**Background**
A start-up hires out a robot receptionist for trade fairs, hotel lobbies and showrooms. It has bookings and needs its first units in front of guests this season. The product is a life-size, dressed android of an adult woman on a self-driving wheeled base. It meets guests, talks with them and leads them a short way.

**Goals**
- Eyes 1,450 to 1,800 mm above the floor.
- The face speaks, blinks and looks about. The head turns at least 30° and nods at least 20° each way.
- A 7 inch touch display shows the dialogue.
- The arms hold a natural pose all day. Live gestures are welcome only if the price allows.
- Travels at 0.4 m/s or more and turns on the spot among people.
- Runs 6 hours on a charge.
- Parts that guests touch give like flesh.

**Constraints**
- 50 units a year; works cost about €12,000 each, with little spent on tools before the first ten.
- At most 1,950 mm high, with a base within 700 x 700 mm, for ordinary doors and lifts.
- At most 85 kg, for loading into a van.
- Indoor floors, ramps of 1:12 and sills of 12 mm.
- Must not tip on a 10° slope, whichever way it faces.
- A 50 N tug on a hand, or push on the display, does no damage.
- Stops on touching someone ahead and before a stair. An emergency stop takes power from every drive.
- The maker assembles and tests in house. Regional suppliers offer casting, machining, moulding, printing, sheet metal, woodwork, tailoring and electronics.

**Design reasoning**

**What the floor and the guests ask of it**

I plan for 73 kg, or 716 N. On a 1:12 ramp the slope takes 60 N, rolling about 14 N, and a start at 0.5 m/s² another 37 N. That is 111 N, or 55 N and 4.2 N m at each of two 150 mm wheels.

The guests' worst load is 50 N on a hand, about 0.45 m from the shoulder: some 23 N m at the shoulder. At shoulder height, 1,437 mm up, the same tug also tries to topple the robot. Battery, motors and steel plates therefore go at the bottom.

**Turning among people**

Two driven wheels and one castor would always touch the floor. But the axle must then sit well off centre, and with a 150 mm offset the tail of a 600 mm base sweeps a 450 mm radius. I put the axle in the middle, with two castors ahead of it and two behind. The base then turns within a 313 mm radius, measured to the bumper's corners.

Four castors on a rigid frame can leave the drive wheels hanging. At the foot or crest of a 1:12 ramp, a wheel midway between castors 428 mm apart must move 214 × tan 2.4° = 9 mm. Each wheel therefore rides on its own trailing arm, which rises 9 mm and drops 12.

A spring of 2.2 mm wire gives about 2.1 N/mm. Pressed 44 mm, it pushes with 94 N, and the lever of 202/130 makes that 146 N at the wheel. At full droop about 85 N remain, plus about 19 N from the gearmotor's weight. At a friction of 0.6 that grips with 62 N, against the 55 N needed.

**Wheel drive**

A bought 24 V, 60 W gearmotor gives 8 N m at 60 rpm, or 0.47 m/s, and has a power-off brake. Its length sets the arm's position, and the wheel's centre then lies 76 mm outside the arm, while the motor shaft ends 27 mm outside it. So a hollow stainless axle carries the wheel in two 6805 bearings and the motor only turns it. With 285 N on a sill, the outer bearing sees 285 × 72.5/38 = 544 N. A sideways slip at 170 N can add 170 × 75/38 = 336 N. The sum of 880 N is well within a 6805's static rating of about 2,600.

The arm is 5 mm S235, laser-cut, with its spring seat bent from the same plate. A bent hanger holds its pivot. Each drive unit unbolts from below.

**A figure that doesn't stand on its legs**

Legs that carry the figure would look honest but sway. The lock pins have 0.3 mm of play at 12 mm radius. If an ankle slips through it, the shoulders move 1,077 × 0.15/12 = 13 mm either way.

Instead a 40 x 3 mm steel post rises under the skirt from the 8 mm load deck to the pelvis. A tug at shoulder height gives 50 × 1.17 = 59 N m at its foot, and the figure's forward weight adds about 16. Over a section modulus of 3,003 mm³ that is 25 MPa. The legs are pinned upright and the shoes bolted down, but the post carries. Six aluminium columns take the deck's load to the 4 mm floor plate.

The skeleton is mostly S355: 20 mm tubes, sawn and welded, with laser-cut leaves. Moulded foam fills out torso and legs, and silicone covers it. A leg skin 11 mm thick weighs about 2 kg, where a solid silicone leg would weigh about 5.

**Arms without motors**

Six axes an arm would mean twelve more drives, with wiring and control. The price rules that out, so an attendant poses the arms.

An arm of about 1.5 kg, with its centre 0.25 m out, needs 3.7 N m at the shoulder. Disc springs press each shoulder hinge with 2,020 N on a phenolic washer: at a friction of 0.3 and a mean radius of 11.6 mm, that gives 7 N m from the washer alone. The whole hinge is set to about 9.

Pins in arc slots end the travel. The shoulder links are 3 mm wear steel, because the tug puts about 435 MPa into the bend of the inner one, and S355 would stay bent.

**Neck and face**

If the head sat on a servo, the servo's small bearing would carry it. A hollow shaft in two 6804 bearings does so instead, and a servo turns it by lever and pushrod. A second servo drives the nod directly, with a ball bearing opposite. A 2 kg head, 85 mm above the axis and tilted 27°, needs 0.76 N m. The servo is rated at 1.6.

Two aluminium plates hold the mechanism. Eye carrier, gimbals, lids, jaw and skull are laser-sintered nylon: their shapes are intricate, and 50 sets a year don't repay moulds. One micro servo pans both eyes, one tilts them and one shuts the lids. The silicone face snaps onto the skull, and two studs behind the lower lip snap into the jaw.

**A housing without big tools**

A thermoformed or laminated cover needs large moulds before the first unit. I make every panel flat or curved one way only, so 1.2 mm DC01 can be laser-cut, rolled, welded and powder coated. The cowl top, which carries the controls, is 2 mm. The price here decides the look: the faces meet in edges.

**Sensing, power and leads**

A lidar on the nose, ultrasonic sensors front and rear, four floor sensors and a sprung bumper feed a bought computer. The battery is a 24 V, 20 Ah pack. The stop button drops two relays in series, which feed both wheel drivers and the servos' 6 V supply.

The button stands on a stalk, a 25 x 2 mm aluminium tube with the lead inside. A 50 N push at the button, 380 mm above the cowl, makes 19 N m. In the cowl's 2 mm top that would be 285 MPa over a strip 100 mm wide, and DC01 would stay bent. So the tube goes on down to the floor plate, where one screw holds it, and a rubber grommet in the cowl top only steadies it, with 102 N. The tube then sees 25 MPa and bends just under 3 mm. Even if the grommet's 2 mm of rubber were squeezed flat, the button would move only 4 mm more.

The head's leads run up the post and a straight conduit with a 16 mm bore. The screen's lead is laid in the spine before the padding, and never flexes.

**Building and mending it**

Columns, drive units, castor beams and battery tray go on the floor plate, then the electronics, then the welded shell. The padded figure, arms included, is bolted on with its deck. The stop button's stalk, neck, head, clothes and screen follow. The battery comes down with its tray. The lidar comes out with shell and figure in place, and a rear door opens the cowl.

**Check against the brief**

The model doesn't yet have the changes that this list asks for before release: it still has the small castors and drive wheels on the present base, the narrow bumper and only four floor sensors.

- Eye height: met, 1,631 mm. The figure itself is only about 1,490 mm from sole to crown, since it stands on a 272 mm platform.
- Size: met, 1,762 mm high; base 596 x 572 mm over the side lugs.
- Mass: met on an estimate of 73 kg, to be weighed.
- Head: met, ±35° and ±27°. Blinking and looking about: met, as the lids turn 45° and the eyes pan ±25°. The jaw's force against the stretched chin is to be tested.
- Display: met, a 7 inch touch panel. Held poses: at least 7 N m of friction against 3.7 at the shoulder; a full day on a moving base is to be tested. There are no live gestures.
- Soft touch: to be tested with guests.
- Speed and turning: met, 0.47 m/s, about its own centre.
- Running time: to be tested. 480 Wh / 65 W = 7.4 hours, but the mean draw is an estimate, and an aged pack holds less: at 80%, the usual end of its life, it lasts 5.9 hours. Once the draw is measured, a larger pack or an earlier change of pack must be settled.
- Ramp: met, 4.2 N m against 8, and 62 N of grip at full droop against 55.
- Sill: missed for a square edge taken head-on from rest. A 150 mm drive wheel meets a 12 mm edge 33° from the vertical, so it needs a friction of tan 33° = 0.65 to pull itself up, and I count on 0.6. The 50 mm front castors meet the edge at 59°: with about 100 N on each, they need some 330 N of push, and the drive wheels grip with about 200. Rounded or slanting crossings are to be tested. They must be slow, as a jolt of twice the sill load brings the swing arm near yield. Before release, all four castors must grow to 100 mm, which take some 170 N of push, and the drive wheels to 200 mm, which need a friction of 0.54 before the castors' drag, so near 0.6 that the climb is to be tested. Such castors swing about 90 mm round their pivots, where the arms' hangers leave some 60, so the base must be laid out anew, higher but within 700 mm, and torque, tipping and the floor sensors' reach worked out again, with the speed held to 0.47 m/s so that stopping takes no longer.
- Slope: to be tested. I estimate tipping at about 18°, but from about 6° sideways the base leans some 2° on its springs.
- 50 N tug or push: the shoulder links hold, at about 435 MPa against a yield near 1,200; the whole path is to be tested. So is the base's lean under a sideways tug at shoulder height, 50 × 1.437 = 72 N m.
- Touch and stairs: missed for a touch beside the bumper, which spans only the middle 192 mm of the front, and for a stair met at a slant; the rest is to be tested. Even at the limit of grip, about 2.5 m/s², stopping takes about 45 mm. The bumper gives 5, so the other sensors must slow the base first. The front floor sensors look 95 mm ahead of the trailing castors. But they sit 43 mm further in, so at an edge 60° off square only 95 − 43 × tan 60° = 21 mm of travel remain, less than a stop takes. More sensors must guard the outer sides of castors and drive wheels, far enough ahead for that stop. Before release, the bumper must become a soft one across the whole front, giving more after it trips than the 65 mm that a stop takes down a 1:12 ramp, where the slope leaves 1.7 m/s²; how much more depends on the drives' reaction, to be measured. It lengthens the base, which must stay within 700 mm, and widens its turning circle.
- Emergency stop: met, it cuts all eight drives. On the cowl itself it would be only about 540 mm up, and an attendant would have to stoop. On its stalk, behind the figure and to its left, it is about 900 mm up, as high as a kitchen worktop, so an upright attendant reaches it.
- Price: not costed. Parts, labour and the moulds for foam and silicone must be quoted before release, against €12,000 a unit and little for tools before the first ten. Unpowered arms, rolled sheet, printed head parts and bought drives serve it.
- First units this season: not shown; the new base must first be drawn and scheduled.

design.py (build123d, millimetres) builds the pieces and their assembly, and ends with product, the parts list, where each made piece names the folder of its shop programs. Its other words: bodies: what moves as one, the first standing still; joins: how the copies of a body hold; joints: a tree, each at 0 in the pose drawn; stops: copies that meet at the end of a range; loops: pins that close a linkage; rolls: how it runs on the floor; springs: their two ends; cables: drawn only; order: each copy with the way it comes from, and how far; show: about six seconds of the product at work; along: threaded on before the wire is fixed; bends: pressed aside as the other moves; yearly: how many are made in a year; spec: the ratings, loads, sizes and flows of such a product; drives: what moves each axis; tools: tool points with their payload. Part 1 of 4:

FILE: design.py
"""Reception android on a wheeled base. It faces -x, its left is -y, and the drive axle lies over the origin."""
from collections import defaultdict, namedtuple
from contextlib import contextmanager
from functools import cache
from math import acos, atan2, cos, degrees, dist, exp, hypot, radians, sin, tan

from build123d import *


SUB, KEEP = Mode.SUBTRACT, Mode.INTERSECT
LEFT, RIGHT = SIDES = (-1, 1)
FAR = 2000
UP, DOWN, FORE, AFT = Rot(0, 0, 0), Rot(180, 0, 0), Rot(0, -90, 0), Rot(0, 90, 0)
OUT = {LEFT: Rot(90, 0, 0), RIGHT: Rot(-90, 0, 0)}
PILOT = 1.7  # for a 2.2 mm tapping screw
CLEAR = {2: 2.4, 3: 3.4, 4: 4.5, 5: 5.5, 6: 6.6, 8: 9}  # ISO 273 clearance holes


# ---------------------------------------------------------------- Features

def sind(a):
    return sin(radians(a))


def cosd(a):
    return cos(radians(a))


def tand(a):
    return tan(radians(a))


def polar(r, a, about=(0, 0)):
    return about[0] + r * cosd(a), about[1] + r * sind(a)


def grid(dx, dy, about=(0, 0)):
    return [(about[0] + i * dx / 2, about[1] + j * dy / 2) for i in SIDES for j in SIDES]


def block(x0, x1, y0, y1, z0, z1, mode=Mode.ADD, at=UP):
    with Locations(at * Pos((x0 + x1) / 2, (y0 + y1) / 2, (z0 + z1) / 2)):
        Box(abs(x1 - x0), abs(y1 - y0), abs(z1 - z0), mode=mode)


def boss(d, z0, z1, spots=((0, 0),), at=UP, mode=Mode.ADD):
    with Locations(*[at * Pos(x, y, (z0 + z1) / 2) for x, y in spots]):
        Cylinder(d / 2, abs(z1 - z0), mode=mode)


def bore(d, z0, z1, spots=((0, 0),), at=UP):
    boss(d, z0, z1, spots, at, SUB)


def cross_boss(d, y0, y1, spots=((0, 0),), mode=Mode.ADD):
    """Cylinders along y, at spots (x, z)."""
    boss(d, -y0, -y1, spots, OUT[LEFT], mode)


def cross_bore(d, y0, y1, spots=((0, 0),)):
    cross_boss(d, y0, y1, spots, SUB)


def slab(face, z0, z1, at=UP, mode=Mode.ADD):
    extrude(at * Pos(0, 0, z0) * face, amount=z1 - z0, dir=at.z_axis.direction, mode=mode)


def cross_slab(face, y0, y1, mode=Mode.ADD):
    """A side view (x, z), extruded along y."""
    slab(face, -y0, -y1, OUT[LEFT], mode)


def front_slab(face, x0, x1, mode=Mode.ADD):
    """A front view (y, z), extruded along x."""
    slab(face, x0, x1, Plane.YZ.location, mode)


def polygon(points, corner=0):
    face = Face(Wire.make_polygon(points))
    return face.fillet_2d(corner, face.vertices()) if corner else face


def curved(*runs):
    """An outline of splines and lines that meet in corners."""
    return Face(Wire([Edge.make_spline([Vector(p) for p in run]) if len(run) > 2 else Edge.make_line(*run) for run in runs]))


def rectangle(w, h, corner=0, about=(0, 0)):
    a, b, c, d = grid(w, h, about)
    return polygon([a, c, d, b], corner)


def hexagon(flats):
    return polygon([polar(flats / 2 / cosd(30), 60 * k) for k in range(6)])


def strap(a, b, width):
    way = degrees(atan2(b[1] - a[1], b[0] - a[0]))
    one, two = ([polar(width / 2, way + turn + k, end) for k in (-90, 0, 90)] for end, turn in ((b, 0), (a, 180)))
    return Face(Wire([Edge.make_three_point_arc(*one), Edge.make_line(one[2], two[0]), Edge.make_three_point_arc(*two), Edge.make_line(two[2], one[0])]))


def arc_slot(r, a0, a1, width):
    arc, w, middle = Edge.make_three_point_arc, width / 2, (a0 + a1) / 2
    return Face(Wire([arc(*[polar(r + w, a) for a in (a0, middle, a1)]), arc(polar(r + w, a1), polar(w, a1 + 90, polar(r, a1)), polar(r - w, a1)),
                      arc(*[polar(r - w, a) for a in (a1, middle, a0)]), arc(polar(r - w, a0), polar(w, a0 - 90, polar(r, a0)), polar(r + w, a0))]))


def spin(profile, mode=Mode.ADD):
    """A revolve about z through points (diameter, z)."""
    revolve(polygon([(d / 2, 0, z) for d, z in profile]), Axis.Z, mode=mode)


# Sheet metal: a path on a plane, of straights and bends (angle, inside radius); the metal lies left of it.
Fold = namedtuple("Fold", "plane start heading steps t")


def fold_edges(fold, depth):
    here, way, edges = polar(depth, fold.heading + 90, fold.start), fold.heading, []
    for step in fold.steps:
        if isinstance(step, tuple):
            angle, r = step
            r, side = (r + fold.t - depth, 90) if angle > 0 else (r + depth, -90)
            points = [polar(r, way - side + angle * k / 2, polar(r, way + side, here)) for k in range(3)]
            edges.append(Edge.make_three_point_arc(*points))
            way += angle
        else:
            points = [here, polar(step, way, here)]
            edges.append(Edge.make_line(*points))
        here = points[-1]
    return edges


def folded(fold, w0, w1):
    under, over = fold_edges(fold, 0), fold_edges(fold, fold.t)
    ends = [Edge.make_line(under[0] @ 0, over[0] @ 0), Edge.make_line(under[-1] @ 1, over[-1] @ 1)]
    slab(Face(Wire(under + over + ends)), w0, w1, fold.plane.location)


# Sculpted shapes: rows (z, front x, back x, half width, fullness), where fullness 2 is an ellipse.
def blend(rows, at):
    """The row at that place, on curves that never overshoot."""
    at = min(max(at, rows[0][0]), rows[-1][0])
    k = max(i for i in range(len(rows) - 1) if rows[i][0] <= at)
    h = rows[k + 1][0] - rows[k][0]
    t, values = (at - rows[k][0]) / h, []
    for c in range(1, len(rows[0])):
        before, here, after = ((rows[i + 1][c] - rows[i][c]) / (rows[i + 1][0] - rows[i][0]) for i in (max(k - 1, 0), k, min(k + 1, len(rows) - 2)))
        p, q = (2 * here * other / (here + other) if here * other > 0 else 0 for other in (before, after))
        values.append((1 + 2 * t) * (1 - t) ** 2 * rows[k][c] + t * (1 - t) ** 2 * h * p + t * t * (3 - 2 * t) * rows[k + 1][c] + t * t * (t - 1) * h * q)
    return values


def inset(rows, wall):
    inner = []
    for k, (z, front, back, half, full) in enumerate(rows):
        a, b = rows[max(k - 1, 0)], rows[min(k + 1, len(rows) - 1)]
        f, r, s = (wall * min(hypot(1, (b[c] - a[c]) / (b[0] - a[0])), 3) for c in (1, 2, 3))
        inner.append((z, front + f, back - r, half - s, full))
    return inner


def spot(rows, z, turn, proud=0):
    """A point of the surface; turn is 0 at the back, 90 on the right and 180 in front."""
    front, back, half, full = blend(rows, z)
    c, s = cosd(turn), sind(turn)
    k = (abs(c) ** full + abs(s) ** full) ** (-1 / full)
    return Vector((front + back) / 2 + ((back - front) / 2 * k + proud) * c, (half * k + proud) * s, z)


def steps(a, b, count):
    return [a + (b - a) * k / count for k in range(count + 1)]


def turns(count):
    return steps(0, 360, count)[:-1]


def bell(*distances):
    return exp(-sum(d * d for d in distances))


def ring(points):
    return Wire([Edge.make_spline(points, periodic=True, parameters=list(range(len(points) + 1)))])


def levels(rows, z0, z1, count):
    """Heights at even steps along the surface."""
    fine, run = steps(z0, z1, 400), [0]
    for a, b in zip(fine, fine[1:]):
        run.append(run[-1] + hypot(b - a, max(abs(v - u) for u, v in zip(blend(rows, a)[:3], blend(rows, b)))))
    return [blend(list(zip(run, fine)), s)[0] for s in steps(0, run[-1], count)]


def rings(rows, z0=None, z1=None, count=24, around=32, like=None):
    z0, z1 = rows[0][0] if z0 is None else z0, rows[-1][0] if z1 is None else z1
    return [ring([spot(rows, z, turn) for turn in turns(around)]) for z in levels(like or rows, z0, z1, count)]


def sculpt(rows, z0=None, z1=None, count=24, around=32):
    return Solid.make_loft(rings(rows, z0, z1, count, around))


def cloth(outer, inner, panels=1):
    """A thin wall between two lofts, open at both ends."""
    run = (len(outer) - 1) // panels
    walls = [Shell.make_loft(side[k * run:(k + 1) * run + 1]) for side in (outer, inner) for k in range(panels)]
    hems = [Shell.make_loft([outer[k], inner[k]], ruled=True) for k in (0, -1)]
    return Solid(Shell([face for shell in walls + hems for face in shell.faces()]))


# ---------------------------------------------------------------- Standard parts

CAP_HEAD = {3: (5.5, 2.5), 4: (7, 3), 5: (8.5, 4), 6: (10, 5), 8: (13, 6)}  # ISO 4762 head, key
BUTTON_HEAD = {3: (5.7, 2), 4: (7.6, 2.5), 6: (10.5, 4)}  # ISO 7380
INSERT = [(4, -6), (5, -6), (5, 0), (4, 0)]
CLINCH = {4: (5.4, 7.9, 2)}  # shank, body, height
BEARINGS = {6805: (25, 28.8, 37, 7), 6804: (20, 23.8, 32, 7), 624: (4, 6.9, 13, 5)}  # bore, inner ring, outside, width


def make_screw(standard, d, length):
    with BuildPart() as screw:
        shank = [(0, -length), (0.8 * d, -length), (d, 0.1 * d - length), (d, 0)]
        if standard == "ISO4762":
            head, key = CAP_HEAD[d]
            spin(shank + [(head, 0), (head, 0.9 * d), (head - 0.2 * d, d), (0, d)])
            slab(hexagon(key), 0.45 * d, d, mode=SUB)
        elif standard == "ISO7380":
            head, key = BUTTON_HEAD[d]
            spin(shank + [(head, 0), (head, 0.1 * d), (0.8 * head, 0.35 * d), (0.5 * head, 0.55 * d), (0, 0.55 * d)])
            slab(hexagon(key), 0.2 * d, d, mode=SUB)
        else:
            spin(shank + [(1.9 * d, 0), (1.9 * d, 0.4 * d), (1.2 * d, 0.8 * d), (0, 0.8 * d)])
            for turn in (0, 90):
                block(-d / 2, d / 2, -d / 10, d / 10, 0.35 * d, d, SUB, Rot(0, 0, turn))
    return screw.part


def make_shoulder_screw(length):
    with BuildPart() as screw:
        spin([(0, -length - 4), (2, -length - 4), (2, -length), (3, -length), (3, 0), (5, 0), (5, 2), (0, 2)])
        slab(hexagon(2), 0.6, 2, mode=SUB)
    return screw.part


def make_nut(d, flats, height, collar=0):
    with BuildPart() as nut:
        slab(hexagon(flats), 0, height)
        if collar:
            boss(flats - 0.8, height, height + collar)
        bore(d, 0, height + collar)
    return nut.part


def sleeve(inside, outside, length):
    return [(inside, 0), (outside, 0), (outside, length), (inside, length)]


def make_ring(inside, outside, length):
    with BuildPart() as part:
        boss(outside, 0, length)
        bore(inside, 0, length)
    return part.part


def make_race(bearing, outer):
    inside, shoulder, outside, width = BEARINGS[bearing]
    return make_ring(shoulder + 0.6, outside, width) if outer else make_ring(inside, shoulder, width)


def make_pin(d, z0, z1, lead=0.3):
    with BuildPart() as pin:
        spin([(0, z0), (d - 2 * lead, z0), (d, z0 + lead), (d, z1 - lead), (d - 2 * lead, z1), (0, z1)])
    return pin.part


def make_circlip(groove, outside, t):
    with BuildPart() as clip:
        boss(outside, 0, t)
        bore(groove, 0, t)
        block(0, outside, -1, 1, 0, t, SUB)
    return clip.part


def make_disc_spring(inside, outside, t, height):
    with BuildPart() as spring:
        spin([(outside, 0), (outside, t), (inside + 2, height), (inside, height), (inside, height - t), (outside - 2, 0)])
    return spring.part


def make_standoff(d, flats, length):
    with BuildPart() as standoff:
        slab(hexagon(flats), 0, length)
        boss(d, -4, 0)
        bore(d, max(length - 9, 0.8), length)
    return standoff.part


def make_clinch_nut(d):
    shank, body, height = CLINCH[d]
    with BuildPart() as nut:
        spin([(d, -0.9), (shank, -0.9), (shank, 0), (body, 0), (body, height), (d, height)])
    return nut.part


# ---------------------------------------------------------------- Shell of the base

SHELL_T, TOP_T = 1.2, 2
END_R, END_X, FLANK_R, FLANK_Y = 250, 48, 330, 64  # an oval of four arcs, 596 x 532
END_ANGLE = degrees(atan2(FLANK_Y, END_X))
FLOOR_Z, FLOOR_T = 128, 4
FLOOR_TOP = FLOOR_Z + FLOOR_T
DECK_Z, DECK_SLOPE, BAND_H, SEAM_Z = 168, 10, 38, 166
PLATFORM_X, PLATFORM_R, PLATFORM_TOP, PLATFORM_T = -10, 188, 272, 8
PLATFORM_Z = PLATFORM_TOP - PLATFORM_T
WELL_R, CHEEK_Y, BULKHEAD_X = 192, 176, -78
WELL_ANGLE, WELL_FOOT = 113, [(-90, 212), (-30, 255)]  # the wall that shuts the electrics off from the well
RAMP_X, RAMP_START, RAMP_R, COWL_TOP, COWL_END_X = -136, 28, 500, 500, 160
DOOR_X, DOOR_R, DOOR_ANGLE, DOOR_LIP = 41, 255.5, 69, 22
LIDAR_X, LIDAR_Z, LIDAR_D, LIDAR_H = -217, 206, 76, 41
SONAR_TURNS, SONAR_PITCH, SONAR_WINDOW = (137, 180, 223), 20, 13
REAR_SONAR_TURNS, REAR_SONAR_Z = (-28, 28), 149
DECK_SCREWS = [(-281, 0), (-145, -212), (-145, 212)]
DECK_HOLES = [(-233, -117), (-233, 117)]
GRILLE_ANGLE, GRILLE_Y, GRILLE_PITCH, GRILLE_D, SPEAKER_HOLES = 47.5, 220, 6, 50, 42
RAMP_SAG = 0.55
DOOR_SCREWS = [polar(DOOR_R - 11, a, (DOOR_X, 0)) for a in (-66, 66)]
COWL_FEET = [(105, -232), (105, 232)]
STOP_SPOT, SWITCH_SPOT, CHARGE_SPOT, RELEASE_SPOT = (145, -184), (236, 82), (168, 156), (240, 45)
STOP_Z, STOP_H, STOP_D, STOP_WALL, STOP_EARS = 860, 58, 56, 4, [(-20.5, 0), (20.5, 0)]  # the button's housing, at the height of a worktop
STALK_D, STALK_FLANGE_T, STALK_PORT_Z = 25, 3, 252


def deck_z(x):
    return DECK_Z - x * tand(DECK_SLOPE)


def on_deck(x, y):
    return Pos(x, y, deck_z(x)) * Rot(0, DECK_SLOPE, 0)


RAMP_CENTRE = polar(RAMP_R, RAMP_START + 90, (RAMP_X, deck_z(RAMP_X) + SHELL_T * cosd(RAMP_START + DECK_SLOPE) / cosd(DECK_SLOPE)))
RAMP_END = degrees(acos((RAMP_CENTRE[1] - COWL_TOP) / RAMP_R))
RAMP_FOOT, RAMP_HEAD = (polar(RAMP_R + SHELL_T, a - 90, RAMP_CENTRE) for a in (RAMP_START, RAMP_END))
RAMP_FOLD = Fold(Plane.XZ, RAMP_FOOT, RAMP_START, [(RAMP_END - RAMP_START, RAMP_R)], SHELL_T)
DECK_FOLD = Fold(Plane.XZ, polar(SHELL_T, -90 - DECK_SLOPE, (-305, deck_z(-305))), -DECK_SLOPE, [(BULKHEAD_X + 305) / cosd(DECK_SLOPE), (90 + DECK_SLOPE, SHELL_T), 80], SHELL_T)


def rolled(centre, r, a0, a1, t=SHELL_T):
    return Fold(Plane.XY, polar(r, a0, centre), a0 + 90, [(a1 - a0, r - t)], t)


def flank_fold(side, *ends):
    angles = sorted(side * degrees(acos(x / FLANK_R)) for x in ends)
    return rolled((0, -side * FLANK_Y), FLANK_R, *angles)


NOSE_FOLD = rolled((-END_X, 0), END_R, 180 - END_ANGLE, 180 + END_ANGLE)
TAIL_FOLD = rolled((END_X, 0), END_R, -END_ANGLE, END_ANGLE)
DOOR_FOLD = rolled((DOOR_X, 0), DOOR_R + SHELL_T, -DOOR_ANGLE, DOOR_ANGLE)
DOOR_TAB_FOLD = rolled((DOOR_X, 0), DOOR_R, -12, 12)  # drops behind the rear skirt
WELL_FOLD = rolled((PLATFORM_X, 0), WELL_R, -WELL_ANGLE, WELL_ANGLE)
SKIRT_FOLD = {side: flank_fold(side, -FLANK_R * cosd(END_ANGLE), FLANK_R * cosd(END_ANGLE)) for side in SIDES}
COWL_FOLD = {side: flank_fold(side, RAMP_X + 4, COWL_END_X) for side in SIDES}


def on_band(turn):
    front = cosd(turn) < 0
    x, y = polar(END_R, turn, (-END_X if front else END_X, 0))
    return Pos(x, y, deck_z(x) - 21 if front else REAR_SONAR_Z) * Rot(0, 0, turn) * Plane.YZ.location


def sonar_windows(places):
    for turn in places:
        for side in SIDES:
            slab(rectangle(SONAR_WINDOW, SONAR_WINDOW, 2, (side * SONAR_PITCH / 2, 0)), -5, 5, on_band(turn), SUB)


def on_ramp(side):
    x, z = polar(RAMP_R, GRILLE_ANGLE - 90, RAMP_CENTRE)
    return Pos(x, side * GRILLE_Y, z) * Rot(0, -GRILLE_ANGLE, 0)


def oval(grow=0):
    arcs = [((END_X, 0), END_R, 0, END_ANGLE), ((0, -FLANK_Y), FLANK_R, 90, 90 - END_ANGLE), ((-END_X, 0), END_R, 180, END_ANGLE), ((0, FLANK_Y), FLANK_R, 270, 90 - END_ANGLE)]
    return Face(Wire([Edge.make_three_point_arc(*[polar(r + grow, middle + k * half, centre) for k in (-1, 0, 1)]) for centre, r, middle, half in arcs]))


def below_seam(drop=0, level=SEAM_Z):
    knee = (DECK_Z - drop - level) / tand(DECK_SLOPE)
    return polygon([(-400, 0), (400, 0), (400, level), (knee, level), (-400, deck_z(-400) - drop)])


def make_nose_band():
    with BuildPart() as band:
        folded(NOSE_FOLD, FLOOR_TOP, PLATFORM_Z)
        cross_slab(below_seam(SHELL_T), -FAR, FAR, KEEP)
        cross_slab(below_seam(BAND_H, FLOOR_TOP), -FAR, FAR, SUB)
        sonar_windows(SONAR_TURNS)
    return band.part


def make_side_skirt(side):
    with BuildPart() as skirt:
        folded(SKIRT_FOLD[side], FLOOR_TOP, PLATFORM_Z)
        cross_slab(below_seam(SHELL_T), -FAR, FAR, KEEP)
        cross_slab(below_seam(BAND_H, FLOOR_TOP), -FAR, FAR, SUB)
    return skirt.part


def make_rear_skirt():
    with BuildPart() as skirt:
        folded(TAIL_FOLD, FLOOR_TOP, SEAM_Z - SHELL_T)
        sonar_windows(REAR_SONAR_TURNS)
    return skirt.part


def make_deck():
    with BuildPart() as deck:
        folded(DECK_FOLD, -FLANK_R, FLANK_R)
        slab(oval(), 0, FAR, mode=KEEP)
        for side in SIDES:
            block(RAMP_X + 3, 0, side * (CHEEK_Y + 4), side * FAR, 0, FAR, SUB)
            block(BULKHEAD_X - 3, 0, side * (CHEEK_Y - 2), side * FAR, 0, FAR, SUB)
        for x, y in DECK_SCREWS:
            bore(5, -5, 5, at=on_deck(x, y))
        for x, y in DECK_HOLES:
            bore(9, -5, 5, at=on_deck(x, y))
        bore(LIDAR_D + 3, -5, 5, at=on_deck(LIDAR_X, 0))
    return deck.part


def make_cowl_side(side):
    with BuildPart() as wall:
        folded(COWL_FOLD[side], FLOOR_TOP, COWL_TOP - TOP_T)
        cross_slab(below_seam(SHELL_T), -FAR, FAR, SUB)
        cross_bore(2 * (RAMP_R + SHELL_T), -FAR, FAR, [RAMP_CENTRE])
    return wall.part


def make_ramp(side):
    holes = [(i * GRILLE_PITCH, j * GRILLE_PITCH) for i in range(-4, 5) for j in range(-4, 5) if hypot(i, j) * GRILLE_PITCH <= GRILLE_D / 2]
    with BuildPart() as trimmed:
        folded(RAMP_FOLD, -side * 100, -side * FLANK_R)
        slab(oval(), 0, FAR, mode=KEEP)
        bore(2 * WELL_R + 0.6, 0, FAR, [(PLATFORM_X - 0.4, 0)])
        block(-FAR, PLATFORM_X, -CHEEK_Y, CHEEK_Y, 0, FAR, SUB)
    with BuildPart() as ramp:
        thicken(min(trimmed.faces().sort_by(SortBy.AREA)[-2:], key=lambda face: face.radius), -SHELL_T)
        bore(3, -5, 5, holes, on_ramp(side))
        bore(CLEAR[3], -5, 5, grid(SPEAKER_HOLES, SPEAKER_HOLES), on_ramp(side))
    return ramp.part


def make_cheek():
    with BuildPart() as cheek:
        block(RAMP_X + 4, BULKHEAD_X - 8, -SHELL_T / 2, SHELL_T / 2, SEAM_Z, PLATFORM_Z)
        cross_slab(below_seam(), -5, 5, SUB)
        cross_bore(2 * (RAMP_R + SHELL_T), -5, 5, [RAMP_CENTRE])
    return cheek.part


def make_cowl_top():
    with BuildPart() as top:
        slab(oval(), COWL_TOP - TOP_T, COWL_TOP)
        boss(2 * DOOR_R - 1, 0, FAR, [(DOOR_X, 0)], mode=KEEP)
        block(-FAR, RAMP_HEAD[0], -FAR, FAR, 0, FAR, SUB)
        bore(2 * WELL_R, 0, FAR, [(PLATFORM_X, 0)])
        bore(5.4, 0, FAR, DOOR_SCREWS)  # M4 clinch nuts
        for d, place in ((STALK_D + 4, STOP_SPOT), (20.2, SWITCH_SPOT), (16.2, CHARGE_SPOT), (16.2, RELEASE_SPOT)):  # grommet of the stop button's stalk, rocker switch, GX16 socket, 16 mm button
            bore(d, 0, FAR, [place])
    return top.part


def make_well_wall():
    """Welded all along the cowl top, it is the web that stiffens it round the controls"""
    with BuildPart() as above_ramps:
        cross_boss(2 * RAMP_R, -FAR, FAR, [RAMP_CENTRE])
        block(-FAR, FAR, -FAR, FAR, 0, PLATFORM_TOP, SUB)
    with BuildPart() as wall:
        folded(WELL_FOLD, WELL_FOOT[0][1], COWL_TOP)
        add(above_ramps.part, mode=SUB)
        cross_slab(polygon([(WELL_FOOT[0][0], 0), (FAR, 0), (FAR, WELL_FOOT[1][1]), *WELL_FOOT[::-1]]), -FAR, FAR, SUB)
    return wall.part


def make_well_seal():
    with BuildPart() as seal:
        folded(rolled((PLATFORM_X, 0), WELL_R - SHELL_T, -WELL_ANGLE, WELL_ANGLE, WELL_R - SHELL_T - PLATFORM_R), PLATFORM_Z, PLATFORM_TOP)
    return seal.part


def make_rear_door():
    with BuildPart() as door:
        folded(DOOR_FOLD, SEAM_Z, COWL_TOP)
        for z in (190, 202, 214, 438, 450, 462):  # vents
            for turn in (-18, 0, 18):
                slab(strap((-28, z), (28, z), 5), DOOR_R - 5, DOOR_R + 5, Pos(DOOR_X, 0) * Rot(0, 0, turn) * Plane.YZ.location, SUB)
    return door.part


def make_door_tab():
    with BuildPart() as tab:
        folded(DOOR_TAB_FOLD, SEAM_Z - 11, SEAM_Z + 16)
    return tab.part


def make_door_lip():
    with BuildPart() as lip:
        boss(2 * (DOOR_R + SHELL_T), COWL_TOP, COWL_TOP + SHELL_T, [(DOOR_X, 0)])
        bore(2 * (DOOR_R - DOOR_LIP), 0, FAR, [(DOOR_X, 0)])
        slab(polygon([(DOOR_X, 0), *[polar(FAR, k * DOOR_ANGLE, (DOOR_X, 0)) for k in SIDES]]), 0, FAR, mode=KEEP)
        bore(5, 0, FAR, DOOR_SCREWS)
    return lip.part


# ---------------------------------------------------------------- Chassis

FLOOR_R = 280
BEAM_X, BEAM_Y, BEAM_Z, BEAM_T, BEAM_NOTCH = -253, 167, 70, 4, 85
CASTER_X, CASTER_Y, CASTER_HOLES, CASTER_TRAIL, CASTER_D = 214, 130, 48, 23, 50
BEAM_SCREWS = [(-230, y) for y in (-130, -70, 70, 130)]
BUMPER_X, BUMPER_Y, BUMPER_Z, BUMPER_T, BUMPER_W = -298, 96, 147, 2, 42.5
BUMPER_SCREWS, BUMPER_TRAVEL, MOUNT = [(-263, -55), (-263, 55)], 5, BUMPER_Z - FLOOR_TOP  # it gives on two rubber mounts, and trips a switch after 1 mm
BUMPER_SWITCH, SWITCH_HOLES = (BUMPER_X + BUMPER_W, 86), [(13, -12), (13, 12)]
FLOOR_SENSORS, FLOOR_SENSOR = {"Bumper strip-1": (BUMPER_X + 12, 87, BUMPER_Z), "Floor plate-1": (263, 60, FLOOR_Z)}, (14, 8)
LUG_X, LUG_Y = -12, 273
COLUMN_D, COLUMNS = 16, [(x, side * y) for x, y in ((-55, 155), (40, 155), (125, 98)) for side in SIDES]
POST_X, POST_D, POST_WALL, FLANGE, FLANGE_T, FLANGE_HOLES = 48, 40, 3, 140, 8, 110
BATTERY_X, BATTERY_L, BATTERY_W, BATTERY_H, TRAY_Z = 103, 130, 160, 72, 52  # let down with its tray, the pack slides out under the rear beam
TRAY_SCREWS = grid(96, BATTERY_W + 36, (BATTERY_X, 0))
DRIVERS, DRIVER_HOLES = [(-8, -70), (-8, 70)], 88
CONVERTERS, CONVERTER_HOLES = [(84, 48), (84, 0), (84, -48)], 62
COMPUTER_X, COMPUTER_HOLES = 196, 118
ECHO_UNIT, AMPLIFIER = (170, -140), (170, 140)
SHELF_POSTS, SHELF_Z, SHELF_T = [(160, -93), (160, 93), (246, -93), (246, 93)], FLOOR_TOP + 60, 3
POWER_BOARD, POWER_BOARD_X, BOARD_T = (176, 116), 203, 1.6
POWER_HOLES, BOARD_RISE = grid(168, 108) + [(0, -54), (0, 54)], 6
POWER_SEAT = Pos(POWER_BOARD_X, 0, SHELF_Z + SHELF_T) * Rot(0, 0, 90)
BRACKET_FOOT_X = -112
LIDAR_EARS, LIDAR_HOLES = [(0, -46), (0, 46)], grid(36, 36)
LIDAR_ACCESS = [(LIDAR_X + x, y) for x, y in LIDAR_HOLES]  # a driver reaches its screws from under the base
BLOCK_X, BLOCK_BACK, BLOCK_NOSE, BLOCK_HALF, BLOCK_KNEE, BLOCK_H = -215, -196, 13, 39, 68, 98
BLOCK_SCREWS, BLOCK_FOOT = [(-187, -18), (-187, 18)], 8
HARNESS_HOLE, CABLE_HOLE = (-50, 0), 14

# Drive
AXLE_Z, TRACK, WHEEL_W, WHEEL_PCD = 75, 440, 40, 36
SWING_Y, SWING_T, SWING_TOP, PIVOT, PIVOT_Y, PIVOT_L = 144, 5, 108, (-130, 50), 142, 96  # a low pivot, so that traction changes the wheel's load little
BUMP, DROOP = 4, 5.3
MOTOR_SIDE, MOTOR_OFFSET, MOTOR_PCD, MOTOR_PILOT = 80, 15, 94, 34
MOTOR_HOLES = [polar(MOTOR_PCD / 2, 45 + 90 * k, (-MOTOR_OFFSET, 0)) for k in range(4)]
HOUSING_HOLES = [polar(27, 90 * k) for k in range(4)]
WHEEL_HOLES = [polar(WHEEL_PCD / 2, 45 + 90 * k) for k in range(4)]
HOUSING_SEAT, AXLE_FLANGE = 45, 62
SPRING_X, SPRING_Y, SPRING_Z, BUMP_RING, STOP_WASHER = 72, 168, 55, (9.95, 16, 5), (6.4, 18, 1.6)
HANGER_SCREWS = grid(30, 70, (PIVOT[0], PIVOT_Y))
BEARING_GRIP = 0.01  # shafts k6, tight in the turning rings; seats H7, in which the outer rings slide
WHEEL_SEAT, WHEEL_JOURNAL, SPIGOT = 37 + BEARING_GRIP, 25 + BEARING_GRIP, 42
WHEEL_HOUSING = [(38, -4.5), (SPIGOT - 1, -4.5), (SPIGOT, -4), (SPIGOT, 0), (64, 0), (64, 6), (46, 6), (46, 47.5), (45, 48), (34, 48), (34, HOUSING_SEAT), (WHEEL_SEAT, HOUSING_SEAT), (WHEEL_SEAT, -4)]
PILOT_RING = [(MOTOR_PILOT + 1, 0.1 - SWING_T), (36.95, 0.1 - SWING_T), (36.95, -0.3), (36.35, 0), (MOTOR_PILOT + 0.05, 0), (MOTOR_PILOT + 0.05, 0.5 - SWING_T)]  # centres the motor on the bearings' seat, and shuts them in
WHEEL_AXLE = [(13, -3), (24.6, -3), (WHEEL_JOURNAL, -2.8), (WHEEL_JOURNAL, -1.4), (23.9, -1.4), (23.9, -0.1), (WHEEL_JOURNAL, -0.1), (WHEEL_JOURNAL, HOUSING_SEAT), (28, HOUSING_SEAT), (28, 56), (46, 56),
              (46, AXLE_FLANGE), (24.9, AXLE_FLANGE), (24.9, 67), (23, 68), (18, 68), (18, 30), (12, 30), (12, -2.5)]
PIVOT_TUBE = [(13, 0), (20, 0), (20, PIVOT_L), (13, PIVOT_L), (12, PIVOT_L - 0.5), (12, 0.5)]
HANGER_T, HANGER_W = 4, PIVOT_L + 10.6
PIVOT_PIN = [(d, z - HANGER_W) for d, z in ((0, -3.4), (9, -3.4), (9.95, -2.9), (9.95, -1.3), (9.6, -1.3), (9.6, -0.2), (9.95, -0.2))] + [(9.95, 0), (15, 0), (15, 2.5), (14, 3), (0, 3)]
PIVOT_BUSH = [(10, -9), (12, -9), (12, 0), (18, 0), (18, 1), (10, 1)]
WHEEL_SPACER, SPRING_D, SPRING_WIRE, SPRING_COILS, SPRING_FREE = (33, 36.9, HOUSING_SEAT - 14), 22, 2.2, 14, 117  # 145 N on each drive wheel, 85 N at full droop; the casters carry the rest
Keyway = namedtuple("Keyway", "width floor start end")
KEYWAY, END_THREAD = Keyway(4, 7.8, -3, 30), 14  # DIN 6885, for a 12 mm shaft
COLUMN = [(0, FLOOR_TOP), (COLUMN_D - 1, FLOOR_TOP), (COLUMN_D, FLOOR_TOP + 0.5), (COLUMN_D, PLATFORM_Z - 0.5), (COLUMN_D - 1, PLATFORM_Z), (0, PLATFORM_Z)]
GUIDE_END = round(SPRING_Z - SWING_T - (SPRING_X + STOP_WASHER[1] / 2 - PIVOT[0]) * tand(DROOP), 1)
BUMP_Z = round(SPRING_Z + (SPRING_X + BUMP_RING[1] / 2 - PIVOT[0]) * tand(BUMP), 1)
SPRING_GUIDE = [(0, GUIDE_END), (9, GUIDE_END), (10, GUIDE_END + 0.5), (10, BUMP_Z + BUMP_RING[2]), (15, BUMP_Z + BUMP_RING[2]), (15, FLOOR_Z), (0, FLOOR_Z)]

BEAM_FOLD = Fold(Plane.XZ, (BEAM_X + 38, FLOOR_Z), 180, [30, (90, BEAM_T), FLOOR_Z - BEAM_Z - 4 * BEAM_T, (90, BEAM_T), 65], BEAM_T)
BUMPER_FOLD = Fold(Plane.XZ, (BUMPER_X + BUMPER_W, BUMPER_Z + BUMPER_T), 180, [BUMPER_W - 2 * BUMPER_T, (90, BUMPER_T), 12], BUMPER_T)
TRAY_FOLD = Fold(Plane.YZ, (-BATTERY_W / 2 - 28, FLOOR_Z - 2), 0, [23, (-90, 2), FLOOR_Z - TRAY_Z - 6, (90, 2), BATTERY_W - 2, (90, 2), FLOOR_Z - TRAY_Z - 6, (-90, 2), 23], 2)
HANGER_FOLD = Fold(Plane.YZ, (HANGER_W / 2, PIVOT[1] - 14), 90, [FLOOR_Z - PIVOT[1] + 6, (90, HANGER_T), HANGER_W - 4 * HANGER_T, (90, HANGER_T), FLOOR_Z - PIVOT[1] + 6], HANGER_T)
SWING_FOLD = {side: Fold(Plane((0, 0, 0), (0, side, 0), (side, 0, 0)), (SWING_Y - SWING_T, SWING_TOP), -90, [SWING_TOP - SPRING_Z - SWING_T, (90, SWING_T), 36], SWING_T) for side in SIDES}
BRACKET_TOP = on_deck(DECK_SCREWS[1][0], 0) * Pos(-9, 0, -SHELL_T - 2)
BRACKET_FOLD = Fold(Plane.XZ, (BRACKET_TOP.position.X, BRACKET_TOP.position.Z), -DECK_SLOPE,
                    [22, (DECK_SLOPE - 90, 2), BRACKET_TOP.position.Z - 22 * sind(DECK_SLOPE) - 2 * cosd(DECK_SLOPE) - 4 - FLOOR_TOP, (90, 2), 22], 2)


def ears(centre, pitch):
    return [(centre[0] + k * pitch / 2, centre[1]) for k in SIDES]


def both(spots):
    return [(x, side * y) for side in SIDES for x, y in spots]


def make_floor_plate():
    tapped = [*[p for d in DRIVERS for p in ears(d, DRIVER_HOLES)], *[p for c in (*CONVERTERS, ECHO_UNIT, AMPLIFIER) for p in ears(c, CONVERTER_HOLES)], *ears((COMPUTER_X, 0), COMPUTER_HOLES), *SHELF_POSTS,
              *BUMPER_SCREWS, *both([(BRACKET_FOOT_X, DECK_SCREWS[2][1])]), *[(LIDAR_X + 14, y) for x, y in LIDAR_EARS]]
    with BuildPart() as plate:
        boss(2 * FLOOR_R, FLOOR_Z, FLOOR_TOP)
        for side in SIDES:
            slab(rectangle(136, WHEEL_W + 10, 6, (0, side * TRACK / 2)), 0, FAR, mode=SUB)
        bore(36, 0, FAR)
        bore(8, 0, FAR, LIDAR_ACCESS)
        bore(CLEAR[6], 0, FAR, COLUMNS + BEAM_SCREWS + [(-x, y) for x, y in BEAM_SCREWS] + both([(SPRING_X, SPRING_Y)]) + [STOP_SPOT])
        bore(CLEAR[4], 0, FAR, COWL_FEET)
        bore(4, 0, FAR, tapped + TRAY_SCREWS + both(HANGER_SCREWS))
        bore(3, 0, FAR, both(ears((LUG_X, LUG_Y), 40) + [(BUMPER_SWITCH[0] + x, BUMPER_SWITCH[1] + y) for x, y in SWITCH_HOLES]))
    return plate.part


def make_caster_beam():
    with BuildPart() as beam:
        folded(BEAM_FOLD, -BEAM_Y, BEAM_Y)
        block(-FAR, 0, -BEAM_NOTCH, BEAM_NOTCH, 0, BEAM_Z + 11, SUB)
        bore(8, FLOOR_Z - BEAM_T, FLOOR_Z, LIDAR_ACCESS[:2])
        bore(6, FLOOR_Z - BEAM_T, FLOOR_Z, BEAM_SCREWS)
        bore(6, BEAM_Z, BEAM_Z + BEAM_T, both(grid(CASTER_HOLES, CASTER_HOLES, (-CASTER_X, CASTER_Y))))
    return beam.part


def make_bumper_strip():
    with BuildPart() as strip:
        folded(BUMPER_FOLD, -BUMPER_Y, BUMPER_Y)
        bore(CLEAR[4], 0, FAR, BUMPER_SCREWS)
        bore(LIDAR_D - 2, 0, FAR, [(LIDAR_X - BUMPER_TRAVEL, 0)])
        bore(8, 0, FAR, both([(BUMPER_X + 14, 74)]))
    return strip.part


def make_side_lug():
    with BuildPart() as lug:
        slab(curved([(-28, -5), (28, -5)], [(28, -5), (23, 7), (0, 13), (-23, 7), (-28, -5)]), 0, 16)
        slab(strap((-13, -5), (13, -5), 7), 4, 16, mode=SUB)
        bore(CLEAR[3], 0, 16, ears((0, 0), 40))
        bore(6.2, 4, 16, ears((0, 0), 40))
    return lug.part


def make_deck_bracket():
    with BuildPart() as bracket:
        folded(BRACKET_FOLD, -9, 9)
        bore(5.4, -5, 5, at=on_deck(DECK_SCREWS[1][0], 0))  # M4 clinch nut
        bore(CLEAR[4], 0, FLOOR_TOP + 5, [(BRACKET_FOOT_X, 0)])
    return bracket.part


def make_cowl_foot():
    with BuildPart() as foot:
        slab(rectangle(26, 50, 3, (COWL_FEET[1][0], COWL_FEET[1][1] + 15)), -FLOOR_T / 2, FLOOR_T / 2)
        slab(oval(-SHELL_T), -FLOOR_T, FLOOR_T, mode=KEEP)
        bore(4, -2, 2, COWL_FEET[1:])
    return foot.part


def make_pillar(profile):
    with BuildPart() as pillar:
        spin(profile)
        for end, way in ((profile[0][1], 1), (profile[-1][1], -1)):
            bore(6, end, end + way * END_THREAD)
            bore(5, end, end + way * (END_THREAD + 3))
    return pillar.part


def make_load_deck():
    with BuildPart() as deck:
        boss(2 * PLATFORM_R, PLATFORM_Z, PLATFORM_TOP, [(PLATFORM_X, 0)])
        bore(POST_D + 12, 0, FAR, [(POST_X, 0)])
        bore(CABLE_HOLE, 0, FAR, [HARNESS_HOLE])
        bore(8, 0, FAR, grid(FLANGE_HOLES, FLANGE_HOLES, (POST_X, 0)))
        bore(CLEAR[6], 0, FAR, COLUMNS)
        bore(3, 0, FAR, BLOCK_SCREWS)
        for side in SIDES:
            bore(8.5, -10, 0, FOOT_STUDS, FOOT[side])
    return deck.part


def make_post_flange():
    with BuildPart() as flange:
        slab(rectangle(FLANGE, FLANGE, 10), -FLANGE_T, 0)
        bore(POST_D + 0.4, -FLANGE_T, 0)
        bore(CLEAR[8], -FLANGE_T, 0, grid(FLANGE_HOLES, FLANGE_HOLES))
    return flange.part


def make_battery_tray():
    with BuildPart() as tray:
        folded(TRAY_FOLD, BATTERY_X - BATTERY_L / 2, BATTERY_X + BATTERY_L / 2)
        bore(5.5, 0, FAR, TRAY_SCREWS)
        bore(12.5, 0, FAR, COLUMNS)
    return tray.part


def make_battery_pad():
    with BuildPart() as pad:
        slab(rectangle(100, 30, 3), 0, 6)
    return pad.part


def make_board_tray():
    with BuildPart() as tray:
        slab(rectangle(POWER_BOARD[1] + 4, POWER_BOARD[0] + 24, 8, (POWER_BOARD_X, 0)), SHELF_Z, SHELF_Z + SHELF_T)
        bore(CLEAR[4], 0, FAR, SHELF_POSTS)
        bore(3, 0, FAR, [(POWER_BOARD_X + y, x) for x, y in POWER_HOLES])
    return tray.part


def make_board(size, holes):
    with BuildPart() as board:
        slab(rectangle(*size), 0, BOARD_T)
        bore(3.2, 0, BOARD_T, holes)
    return board.part


def make_turned(profile):
    with BuildPart() as part:
        spin(profile)
    return part.part


def make_swing_arm(side):
    nose, tail = PIVOT[0] - 17, SPRING_X - 24
    outline = [(nose, 32), (tail, 32), (tail, SWING_TOP), (22, 116), (-58, 116), (PIVOT[0] + 25, PIVOT[1] + 60), (nose, PIVOT[1] + 14)]
    with BuildPart() as arm:
        folded(SWING_FOLD[side], side * (SPRING_X - 17), side * (SPRING_X + 17))
        cross_slab(polygon(outline), side * (SWING_Y - SWING_T), side * SWING_Y)
        block(0, SPRING_X, side * (SWING_Y - SWING_T), side * SWING_Y, SPRING_Z + 27, SWING_TOP)
        for d, spots in ((SPIGOT + 0.2, [(0, 0)]), (CLEAR[5], MOTOR_HOLES), (4, HOUSING_HOLES)):
            cross_bore(d, -FAR, FAR, [(x, AXLE_Z + z) for x, z in spots])
        cross_bore(20.3, -FAR, FAR, [PIVOT])
        slab(strap(*ears((SPRING_X + 0.3, side * SPRING_Y), 1), 11.5), 0, SPRING_Z + 1, mode=SUB)
    return arm.part


def make_pivot_hanger():
    half = [(12, PIVOT[1] - 14), (22, PIVOT[1] + 30), (22, FLOOR_Z)]
    with BuildPart() as hanger:
        folded(HANGER_FOLD, -22, 22)
        cross_slab(polygon(half + [(-x, z) for x, z in half[::-1]]), -FAR, FAR, KEEP)
        cross_bore(10, -FAR, FAR, [(0, PIVOT[1])])
        bore(CLEAR[4], FLOOR_Z - 5, FLOOR_Z, [(x - PIVOT[0], y - PIVOT_Y) for x, y in HANGER_SCREWS])
    return hanger.part


def make_wheel_housing():
    with BuildPart() as housing:
        spin(WHEEL_HOUSING)
        bore(CLEAR[4], 0, 6, HOUSING_HOLES)
    return housing.part


def make_wheel_axle():
    with BuildPart() as axle:
        spin(WHEEL_AXLE)
        block(0, KEYWAY.floor, -KEYWAY.width / 2, KEYWAY.width / 2, KEYWAY.start, KEYWAY.end, SUB)
        bore(5, 56, AXLE_FLANGE, WHEEL_HOLES)
    return axle.part


def make_gearmotor():
    with BuildPart() as motor:
        slab(rectangle(MOTOR_SIDE, MOTOR_SIDE, 6, (-MOTOR_OFFSET, 0)), -42, 0)
        slab(rectangle(MOTOR_SIDE - 2, MOTOR_SIDE - 2, 16, (-MOTOR_OFFSET, 0)), -92, -42)
        boss(58, -118, -92, [(-MOTOR_OFFSET, 0)])  # brake and encoder
        boss(MOTOR_PILOT, 0, 1.5)
        bore(12.1, -20, 2)
        bore(16.2, -20.1, -11.9)
        bore(5, -12, 0, MOTOR_HOLES)
    return motor.part


def make_gearmotor_shaft():
    with BuildPart() as shaft:
        spin([(0, -20), (16, -20), (16, -12), (11.98, -12), (11.98, 31.5), (11, 32), (0, 32)])
        block(3.5, 7.5, -1.99, 1.99, 8, 28)  # its 4 x 4 key
    return shaft.part


def make_drive_wheel():
    z0 = TRACK / 2 - WHEEL_W / 2 - SWING_Y
    with BuildPart() as wheel:
        spin([(25, AXLE_FLANGE), (112, AXLE_FLANGE), (116, z0), (126, z0), (126, z0 + WHEEL_W), (118, z0 + WHEEL_W), (112, AXLE_FLANGE + 6), (25, AXLE_FLANGE + 6)])
        bore(CLEAR[5], 0, 100, WHEEL_HOLES)
        bore(22, 0, 100, [polar(41, 60 * k) for k in range(6)])
    return wheel.part


def make_tyre():
    with BuildPart() as tyre:
        Cylinder(AXLE_Z, WHEEL_W)
        fillet(tyre.edges().filter_by(GeomType.CIRCLE), 6)
        Hole(63)
    return tyre.part


def make_caster_plate():
    with BuildPart() as plate:
        slab(rectangle(60, 60, 5), -2, 0)
        spin([(0, -2), (29, -2), (37, -5.9), (8, -5.9), (8, -12.2), (12, -12.2), (8, -14), (0, -14)])
        bore(6.6, -2, 0, grid(CASTER_HOLES, CASTER_HOLES))
    return plate.part


def make_caster_fork():
    axle = (CASTER_TRAIL, CASTER_D / 2 - BEAM_Z)
    with BuildPart() as fork:
        cross_slab(polygon([(-16, -10), (-16, -16), (axle[0] - 5, axle[1] - 7), (axle[0] + 8, axle[1] - 5), (18, -10)]), -14.5, 14.5)
        block(-40, 40, -12.5, 12.5, -BEAM_Z, -12, SUB)
        spin([(0, -10), (40, -10), (37, -6), (0, -6)])
        bore(8.2, -13, 0)
        cross_boss(6, -15, 15, [axle])
        for side in SIDES:
            slab(hexagon(10), 14.5, 18, Pos(axle[0], 0, axle[1]) * OUT[side])
    return fork.part


def make_caster_wheel():
    return make_turned([(6.2, -12.3), (15, -12.3), (15, -4), (33, -4), (36, -10), (45, -10), (CASTER_D, -7), (CASTER_D, 7), (45, 10), (36, 10), (33, 4), (15, 4), (15, 12.3), (6.2, 12.3)])


def make_battery():
    with BuildPart() as battery:
        slab(rectangle(BATTERY_L, BATTERY_W, 5), 0, BATTERY_H)
        chamfer(battery.edges().group_by(Axis.Z)[0], 2)
    return battery.part


def make_battery_strap():
    with BuildPart() as band:
        cross_slab(rectangle(BATTERY_L + 3, BATTERY_H + 5, 1.5), -12.5, 12.5)
        cross_slab(rectangle(BATTERY_L, BATTERY_H + 2), -12.5, 12.5, SUB)
    return band.part


def make_module(holes, width, height):
    """A finned electronic unit with two mounting ears."""
    with BuildPart() as unit:
        slab(rectangle(holes + 10, width, 3), 0, 4)
        block(6 - holes / 2, holes / 2 - 6, -width / 2, width / 2, 4, height)
        for y in range(8 - width // 2, width // 2 - 4, 8):
            block(-holes, holes, y - 2, y + 2, height - 4, height, SUB)
        bore(CLEAR[4], 0, 4, ears((0, 0), holes))
    return unit.part


def make_grommet(hole, panel):
    return make_turned([(hole - 4, -2), (hole + 4, -2), (hole + 4, 0), (hole, 0), (hole, panel), (hole + 4, panel), (hole + 4, panel + 2), (hole - 4, panel + 2)])


# ---------------------------------------------------------------- Sensors, speakers and switches

def make_rubber_mount():
    return make_turned([(0, -4), (4, -4), (4, 0), (MOUNT, 0), (MOUNT, MOUNT), (4, MOUNT), (4, MOUNT - 5), (0, MOUNT - 5)])


def make_bumper_switch():
    """The tip of its plunger lies over the origin."""
    with BuildPart() as switch:
        block(8, 30, -6, 6, 0, 22)
        slab(strap(*SWITCH_HOLES, 8), 0, 2)
        boss(6, 0, 8, at=Pos(0, 0, MOUNT + BUMPER_T / 2) * AFT)
        bore(CLEAR[3], 0, 2, SWITCH_HOLES)
    return switch.part


def make_floor_sensor():
    side, height = FLOOR_SENSOR
    with BuildPart() as sensor:
        slab(rectangle(side, side, 1), -height, 0)
        bore(4, -height, 1 - height, ears((0, 0), 6))
    return sensor.part


def make_lidar():
    with BuildPart() as lidar:
        spin([(0, 0), (LIDAR_D, 0), (LIDAR_D, 17), (LIDAR_D - 2, 19), (68, 19), (68, 20.5), (73, 20.5), (71, LIDAR_H), (0, LIDAR_H)])
        fillet(lidar.edges().group_by(Axis.Z)[-1], 5)
        bore(3, 0, 7, LIDAR_HOLES)
    return lidar.part


def make_lidar_seat():
    under_deck = Pos(-LIDAR_X, 0, 0) * on_deck(*DECK_SCREWS[0])
    with BuildPart() as seat:
        boss(LIDAR_D - 2, FLOOR_TOP, LIDAR_Z)
        block(-6, 30, -6, 6, -8, -SHELL_T, at=under_deck)
        block(8, 34, -6, 6, -22, -SHELL_T, at=under_deck)
        bore(LIDAR_D + 1, LIDAR_Z, FAR)
        slab(strap(*[(14, y) for x, y in LIDAR_EARS], 14), FLOOR_TOP, FLOOR_TOP + 4)
        bore(LIDAR_D - 8, FLOOR_TOP, LIDAR_Z - 3)
        block(0, 50, -9, 9, FLOOR_TOP, LIDAR_Z - 15, SUB)
        bore(14, 0, FAR)
        bore(CLEAR[3], 0, FAR, LIDAR_HOLES)
        bore(CLEAR[4], 0, FAR, [(14, y) for x, y in LIDAR_EARS])
        bore(5, -21, 0, at=under_deck)
    return seat.part


def make_sonar_holder():
    with BuildPart() as holder:
        slab(rectangle(44, 18, 2), -10, 0)
        cross_boss(2 * (END_R - SHELL_T), -10, 10, [(0, -END_R)], KEEP)
        bore(12.5, -10, 0, ears((0, 0), SONAR_PITCH))
    return holder.part

def make_sonar():
    with BuildPart() as sonar:
        slab(rectangle(38, 16, 1), -11.6, -10)
        boss(12, -10, -2.5, ears((0, 0), SONAR_PITCH))
        block(-5, 5, -3, 3, -17, -11.6)
    return sonar.part


BLOCK_SIDE_TURN = degrees(atan2(BLOCK_BACK - BLOCK_X, BLOCK_HALF - BLOCK_NOSE))
BLOCK_TOP_TILT = degrees(atan2(BLOCK_BACK - BLOCK_X - 3, BLOCK_H - BLOCK_KNEE))
BLOCK_BROW = Pos(BLOCK_X, 0, PLATFORM_TOP + BLOCK_KNEE) * Rot(0, BLOCK_TOP_TILT, 0) * FORE
TRANSDUCERS = [BLOCK_BROW * Pos(21, side * 13, 0) for side in SIDES] + [
    Pos((BLOCK_X + BLOCK_BACK) / 2, side * (BLOCK_NOSE + BLOCK_HALF) / 2, PLATFORM_TOP + z) * Rot(0, 0, -side * BLOCK_SIDE_TURN) * FORE for side in SIDES for z in (29, 61)]


def make_sensor_block():
    def facets(wall, back):
        half = [(BLOCK_X + wall, BLOCK_NOSE), (BLOCK_BACK, BLOCK_HALF - 1.4 * wall), (back, BLOCK_HALF - 1.4 * wall)]
        with BuildPart() as body:
            slab(polygon(half + [(x, -y) for x, y in half[::-1]]), PLATFORM_TOP + (BLOCK_FOOT if wall else 0), PLATFORM_TOP + BLOCK_H - wall)
            block(-20, 80, -50, 50, -wall, 40, SUB, BLOCK_BROW)
        return body.part
    with BuildPart() as shell:
        add(facets(0, BLOCK_BACK + 5))
        add(facets(3, 0), mode=SUB)
        slab(rectangle(26, 50, 4, (BLOCK_BACK + 10, 0)), PLATFORM_TOP, PLATFORM_TOP + BLOCK_FOOT)
        bore(CLEAR[3], 0, PLATFORM_TOP + BLOCK_FOOT, BLOCK_SCREWS)
        for place in TRANSDUCERS:
            bore(14.3, -7, 1, at=place)
    return shell.part


def make_speaker():
    with BuildPart() as speaker:
        slab(rectangle(52, 52, 5), -3, 0)
        spin([(0, -3), (48, -3), (30, -14), (32, -14), (32, -24), (0, -24)])
        spin([(0, 0), (47, 0), (16, -9), (0, -6)], SUB)
        bore(CLEAR[3], -3, 0, grid(SPEAKER_HOLES, SPEAKER_HOLES))
    return speaker.part


def make_stop_body():
    with BuildPart() as body:
        spin([(0, -13), (22, -13), (22, 0), (29.5, 0), (29.5, 11), (18.3, 11), (18.3, 5), (0, 5)])
    return body.part


def make_stop_head():
    with BuildPart() as head:
        spin([(0, 10), (18, 10), (18, 20), (40, 20), (40, 39), (0, 39)])
        fillet(head.edges().group_by(Axis.Z)[-1], 9)
    return head.part


def make_stop_contacts():
    with BuildPart() as contacts:
        slab(rectangle(29.5, 29.5, 2), -19, -13)
        block(-10, 10, -19, 19, -47, -19)
    return contacts.part


def make_stop_housing():
    with BuildPart() as housing:
        boss(STOP_D, -STOP_H, 0)
        fillet(housing.edges().group_by(Axis.Z)[-1], 3)
        bore(STOP_D - 7, -STOP_H, -STOP_WALL)
        boss(9, -STOP_H, 8 - STOP_H, STOP_EARS)
        bore(5, -STOP_H, 7 - STOP_H, STOP_EARS)
        bore(22.3, -STOP_WALL - 1, 0)
    return housing.part


def make_stop_stalk():
    with BuildPart() as stalk:
        add(make_ring(STALK_D - 2 * TUBE_WALL, STALK_D, STOP_Z - STOP_H - FLOOR_TOP))
        bore(13, 0, STALK_D, at=Pos(0, 0, STALK_PORT_Z - FLOOR_TOP) * AFT)
    return stalk.part


def make_stalk_flange():
    with BuildPart() as flange:
        boss(STOP_D, -STALK_FLANGE_T, 0)
        bore(STALK_D + 0.2, -STALK_FLANGE_T, 0)
        bore(CLEAR[4], -STALK_FLANGE_T, 0, STOP_EARS)
    return flange.part


def make_rocker_switch():
    with BuildPart() as switch:
        spin([(0, -20), (19.8, -20), (19.8, -5), (21, -TOP_T - 0.3), (19.8, -TOP_T), (19.8, 0), (23, 0), (22, 2), (0, 2)])
        boss(15, -2, 4, at=Rot(0, 12, 0))
    return switch.part


def make_release_button():
    return make_turned([(0, -33), (9, -33), (9, -26), (14, -26), (14, -15), (16, -15), (16, 0), (18, 0), (18, 1.2), (16.4, 2), (12, 2), (12, 2.3), (0, 2.3)])


def make_charge_socket():
    return make_turned([(0, -14), (16, -14), (16, 0), (19, 0), (19, 2), (16, 2), (16, 7), (13, 7), (13, -2), (0, -2)])


# ---------------------------------------------------------------- Frames of the figure

BODY_X = -8
SHOULDER_X, SHOULDER_Y, SHOULDER_Z, UPPER_ARM, FOREARM = 12, 146, 1437, 205, 160
HAND_OFFSET, HAND_DROP = 12, 31
LEG_Y, HIP_Z, LEG_LINK = 68, 1020, 330
KNEE_Z, ANKLE_Z = HIP_Z - LEG_LINK, HIP_Z - 2 * LEG_LINK
HEAD_YAW, FOOT_YAW = 15, {LEFT: -4, RIGHT: -6}
ARM_AXES = ("shoulder raise", "shoulder spread", "shoulder twist", "elbow", "wrist bend", "wrist twist")
ARM_RANGE = dict(zip(ARM_AXES, ((-20, 90), (0, 90), (-45, 45), (0, 120), (-60, 60), (-45, 45))))
ARM_CLEAR = 45  # the arm is spread clear of body and screen before it is posed
ARM_POSE = {LEFT: dict(zip(ARM_AXES, (0, 5, 2, 69, -58, 42))), RIGHT: dict(zip(ARM_AXES, (-5, 7, 0, 5, 0, 0)))}
HEAD = Pos(BODY_X, 0, 0) * Rot(0, 0, HEAD_YAW)
SCREEN = Pos(-175, -109, 1232) * Rot(0, 0, -5) * Rot(0, 27, 0) * Rot(2.5, 0, 0) * Plane((0, 0, 0), (0, -1, 0), (-1, 0, 0)).location
Arm = namedtuple("Arm", "shoulder raised spread upper elbow fore wrist bent hand")


def arm_frames(side):
    lift, spread, twist, flex, bend, turn = ARM_POSE[side].values()
    shoulder = Pos(SHOULDER_X, side * SHOULDER_Y, SHOULDER_Z)
    raised = shoulder * Rot(0, lift, 0)
    out = raised * Rot(side * spread, 0, 0)
    upper = out * Rot(0, 0, side * twist)
    elbow = upper * Pos(0, 0, -UPPER_ARM)
    fore = elbow * Rot(0, flex, 0)
    wrist = fore * Pos(0, 0, -FOREARM)
    bent = wrist * Rot(0, bend, 0)
    return Arm(shoulder, raised, out, upper, elbow, fore, wrist, bent, bent * Pos(0, -side * HAND_OFFSET, -HAND_DROP) * Rot(0, 0, side * turn))


ARM = {side: arm_frames(side) for side in SIDES}
FOOT = {side: Pos(BODY_X, side * LEG_Y, PLATFORM_TOP) * Rot(0, 0, FOOT_YAW[side]) for side in SIDES}


# ---------------------------------------------------------------- Face and wig

EYE_X, EYE_Y, EYE_Z, EYE_D = -59, 30, 1631, 30
FACE_T, FACE_BACK, HAIRLINE, NECK_D = 2.8, 12, 1722, 76
CRANIUM = [(1533, -56, -38, 8, 2), (1536, -62, -24, 17, 2), (1541.5, -66, 0, 27, 2), (1550, -69, 28, 38, 2), (1561, -72, 48, 49, 2.1), (1575, -75, 62, 58, 2.25), (1595, -77, 78, 64, 2.4),
           (1615, -78, 88, 67, 2.55), (1635, -79, 94, 68, 2.55), (1660, -81, 96, 69, 2.5), (1690, -76, 91, 66, 2.35), (1715, -62, 77, 56, 2.2), (1733, -40, 56, 40, 2), (1743, -10, 26, 16, 2)]
NOSE = [(1582, 0, 9), (1586, 3, 8), (1591, 12, 8.5), (1597, 16, 9), (1604, 14.5, 8.5), (1618, 7, 7.5), (1634, 1.5, 7), (1652, 0, 9)]  # z, height, half width
FEATURES = [(11, 1594, 5, 5.5, 5.5), (5.5, 1574.5, 6, 3.6, 4.6), (13, 1572, 5, 2.6, 2), (5, 1563.5, 8.5, 4.2, 4.4), (21, 1569, 5, 5, -1.4), (0, 1554, 14, 4, -0.5), (0, 1544, 14, 7, 1.2),
            (36, 1600, 18, 18, 3), (19, 1634, 9, 11, -3.5), (33, 1640, 13, 5, 1.6), (33, 1622, 12, 4, 1.7), (44, 1631, 7, 10, 4.4), (30, 1656, 20, 6, 0.6)]  # y, z, width, height, rise: nostril, lips, chin, cheek, eye, brow
EYE_TOP, EYE_LOW = [(17, 1628), (22, 1634), (31, 1637), (39, 1636), (44, 1632.5)], [(44, 1632.5), (39, 1627), (32, 1625), (23, 1626), (17, 1628)]
EAR, EAR_STUD = (2, 1590), 1.5
MOUTH = [(-17, 1568.5), (-7, 1570), (0, 1569.7), (7, 1570), (17, 1568.5)], [(17, 1568.5), (0, 1568), (-17, 1568.5)]
FACE_STUDS, STUD_D, STUD_L, STUD_BARB = [(22, 1706), (47, 1669), (22, 1587), (46, 1588)], 6, 7, 0.6  # y, z: moulded on the skin, they snap into the skull
LIP_STUD, LIP_PAD, LIP_SEAT, LIP_PLATE_T = (6, 1561.5), (24, 10), -66, 3.5  # two more, on a pad behind the lower lip, snap into the jaw
LID_R, SOCKET_R = EYE_D / 2 + 1.5, EYE_D / 2 + 2.1


def face_spot(rows, z, turn, relief):
    p = spot(rows, z, turn)
    height, width = blend(NOSE, z)
    rise = height * bell(p.Y / width) + sum(h * bell((p.Y - side * y) / w, (z - level) / t) for y, level, w, t, h in FEATURES for side in SIDES)
    return p - Vector(relief * rise * (cosd(turn) < 0), 0, 0)


@cache
def face_form(wall=0):
    rows = inset(CRANIUM[1:-1], wall) + [(CRANIUM[-1][0] - wall, -8, 24, 14, 2)] if wall else CRANIUM
    heights = steps(rows[0][0], 1610, 40) + steps(1610, 1664, 18)[1:] + steps(1664, 1724, 12)[1:] + steps(1724, rows[-1][0], 7)[1:]
    around = [180 + 180 * u * (0.3 + 0.7 * u * u) for u in steps(-1, 1, 64)[:-1]]
    return Solid.make_loft([ring([face_spot(rows, z, turn, 0.8 if wall else 1) for turn in around]) for z in heights])
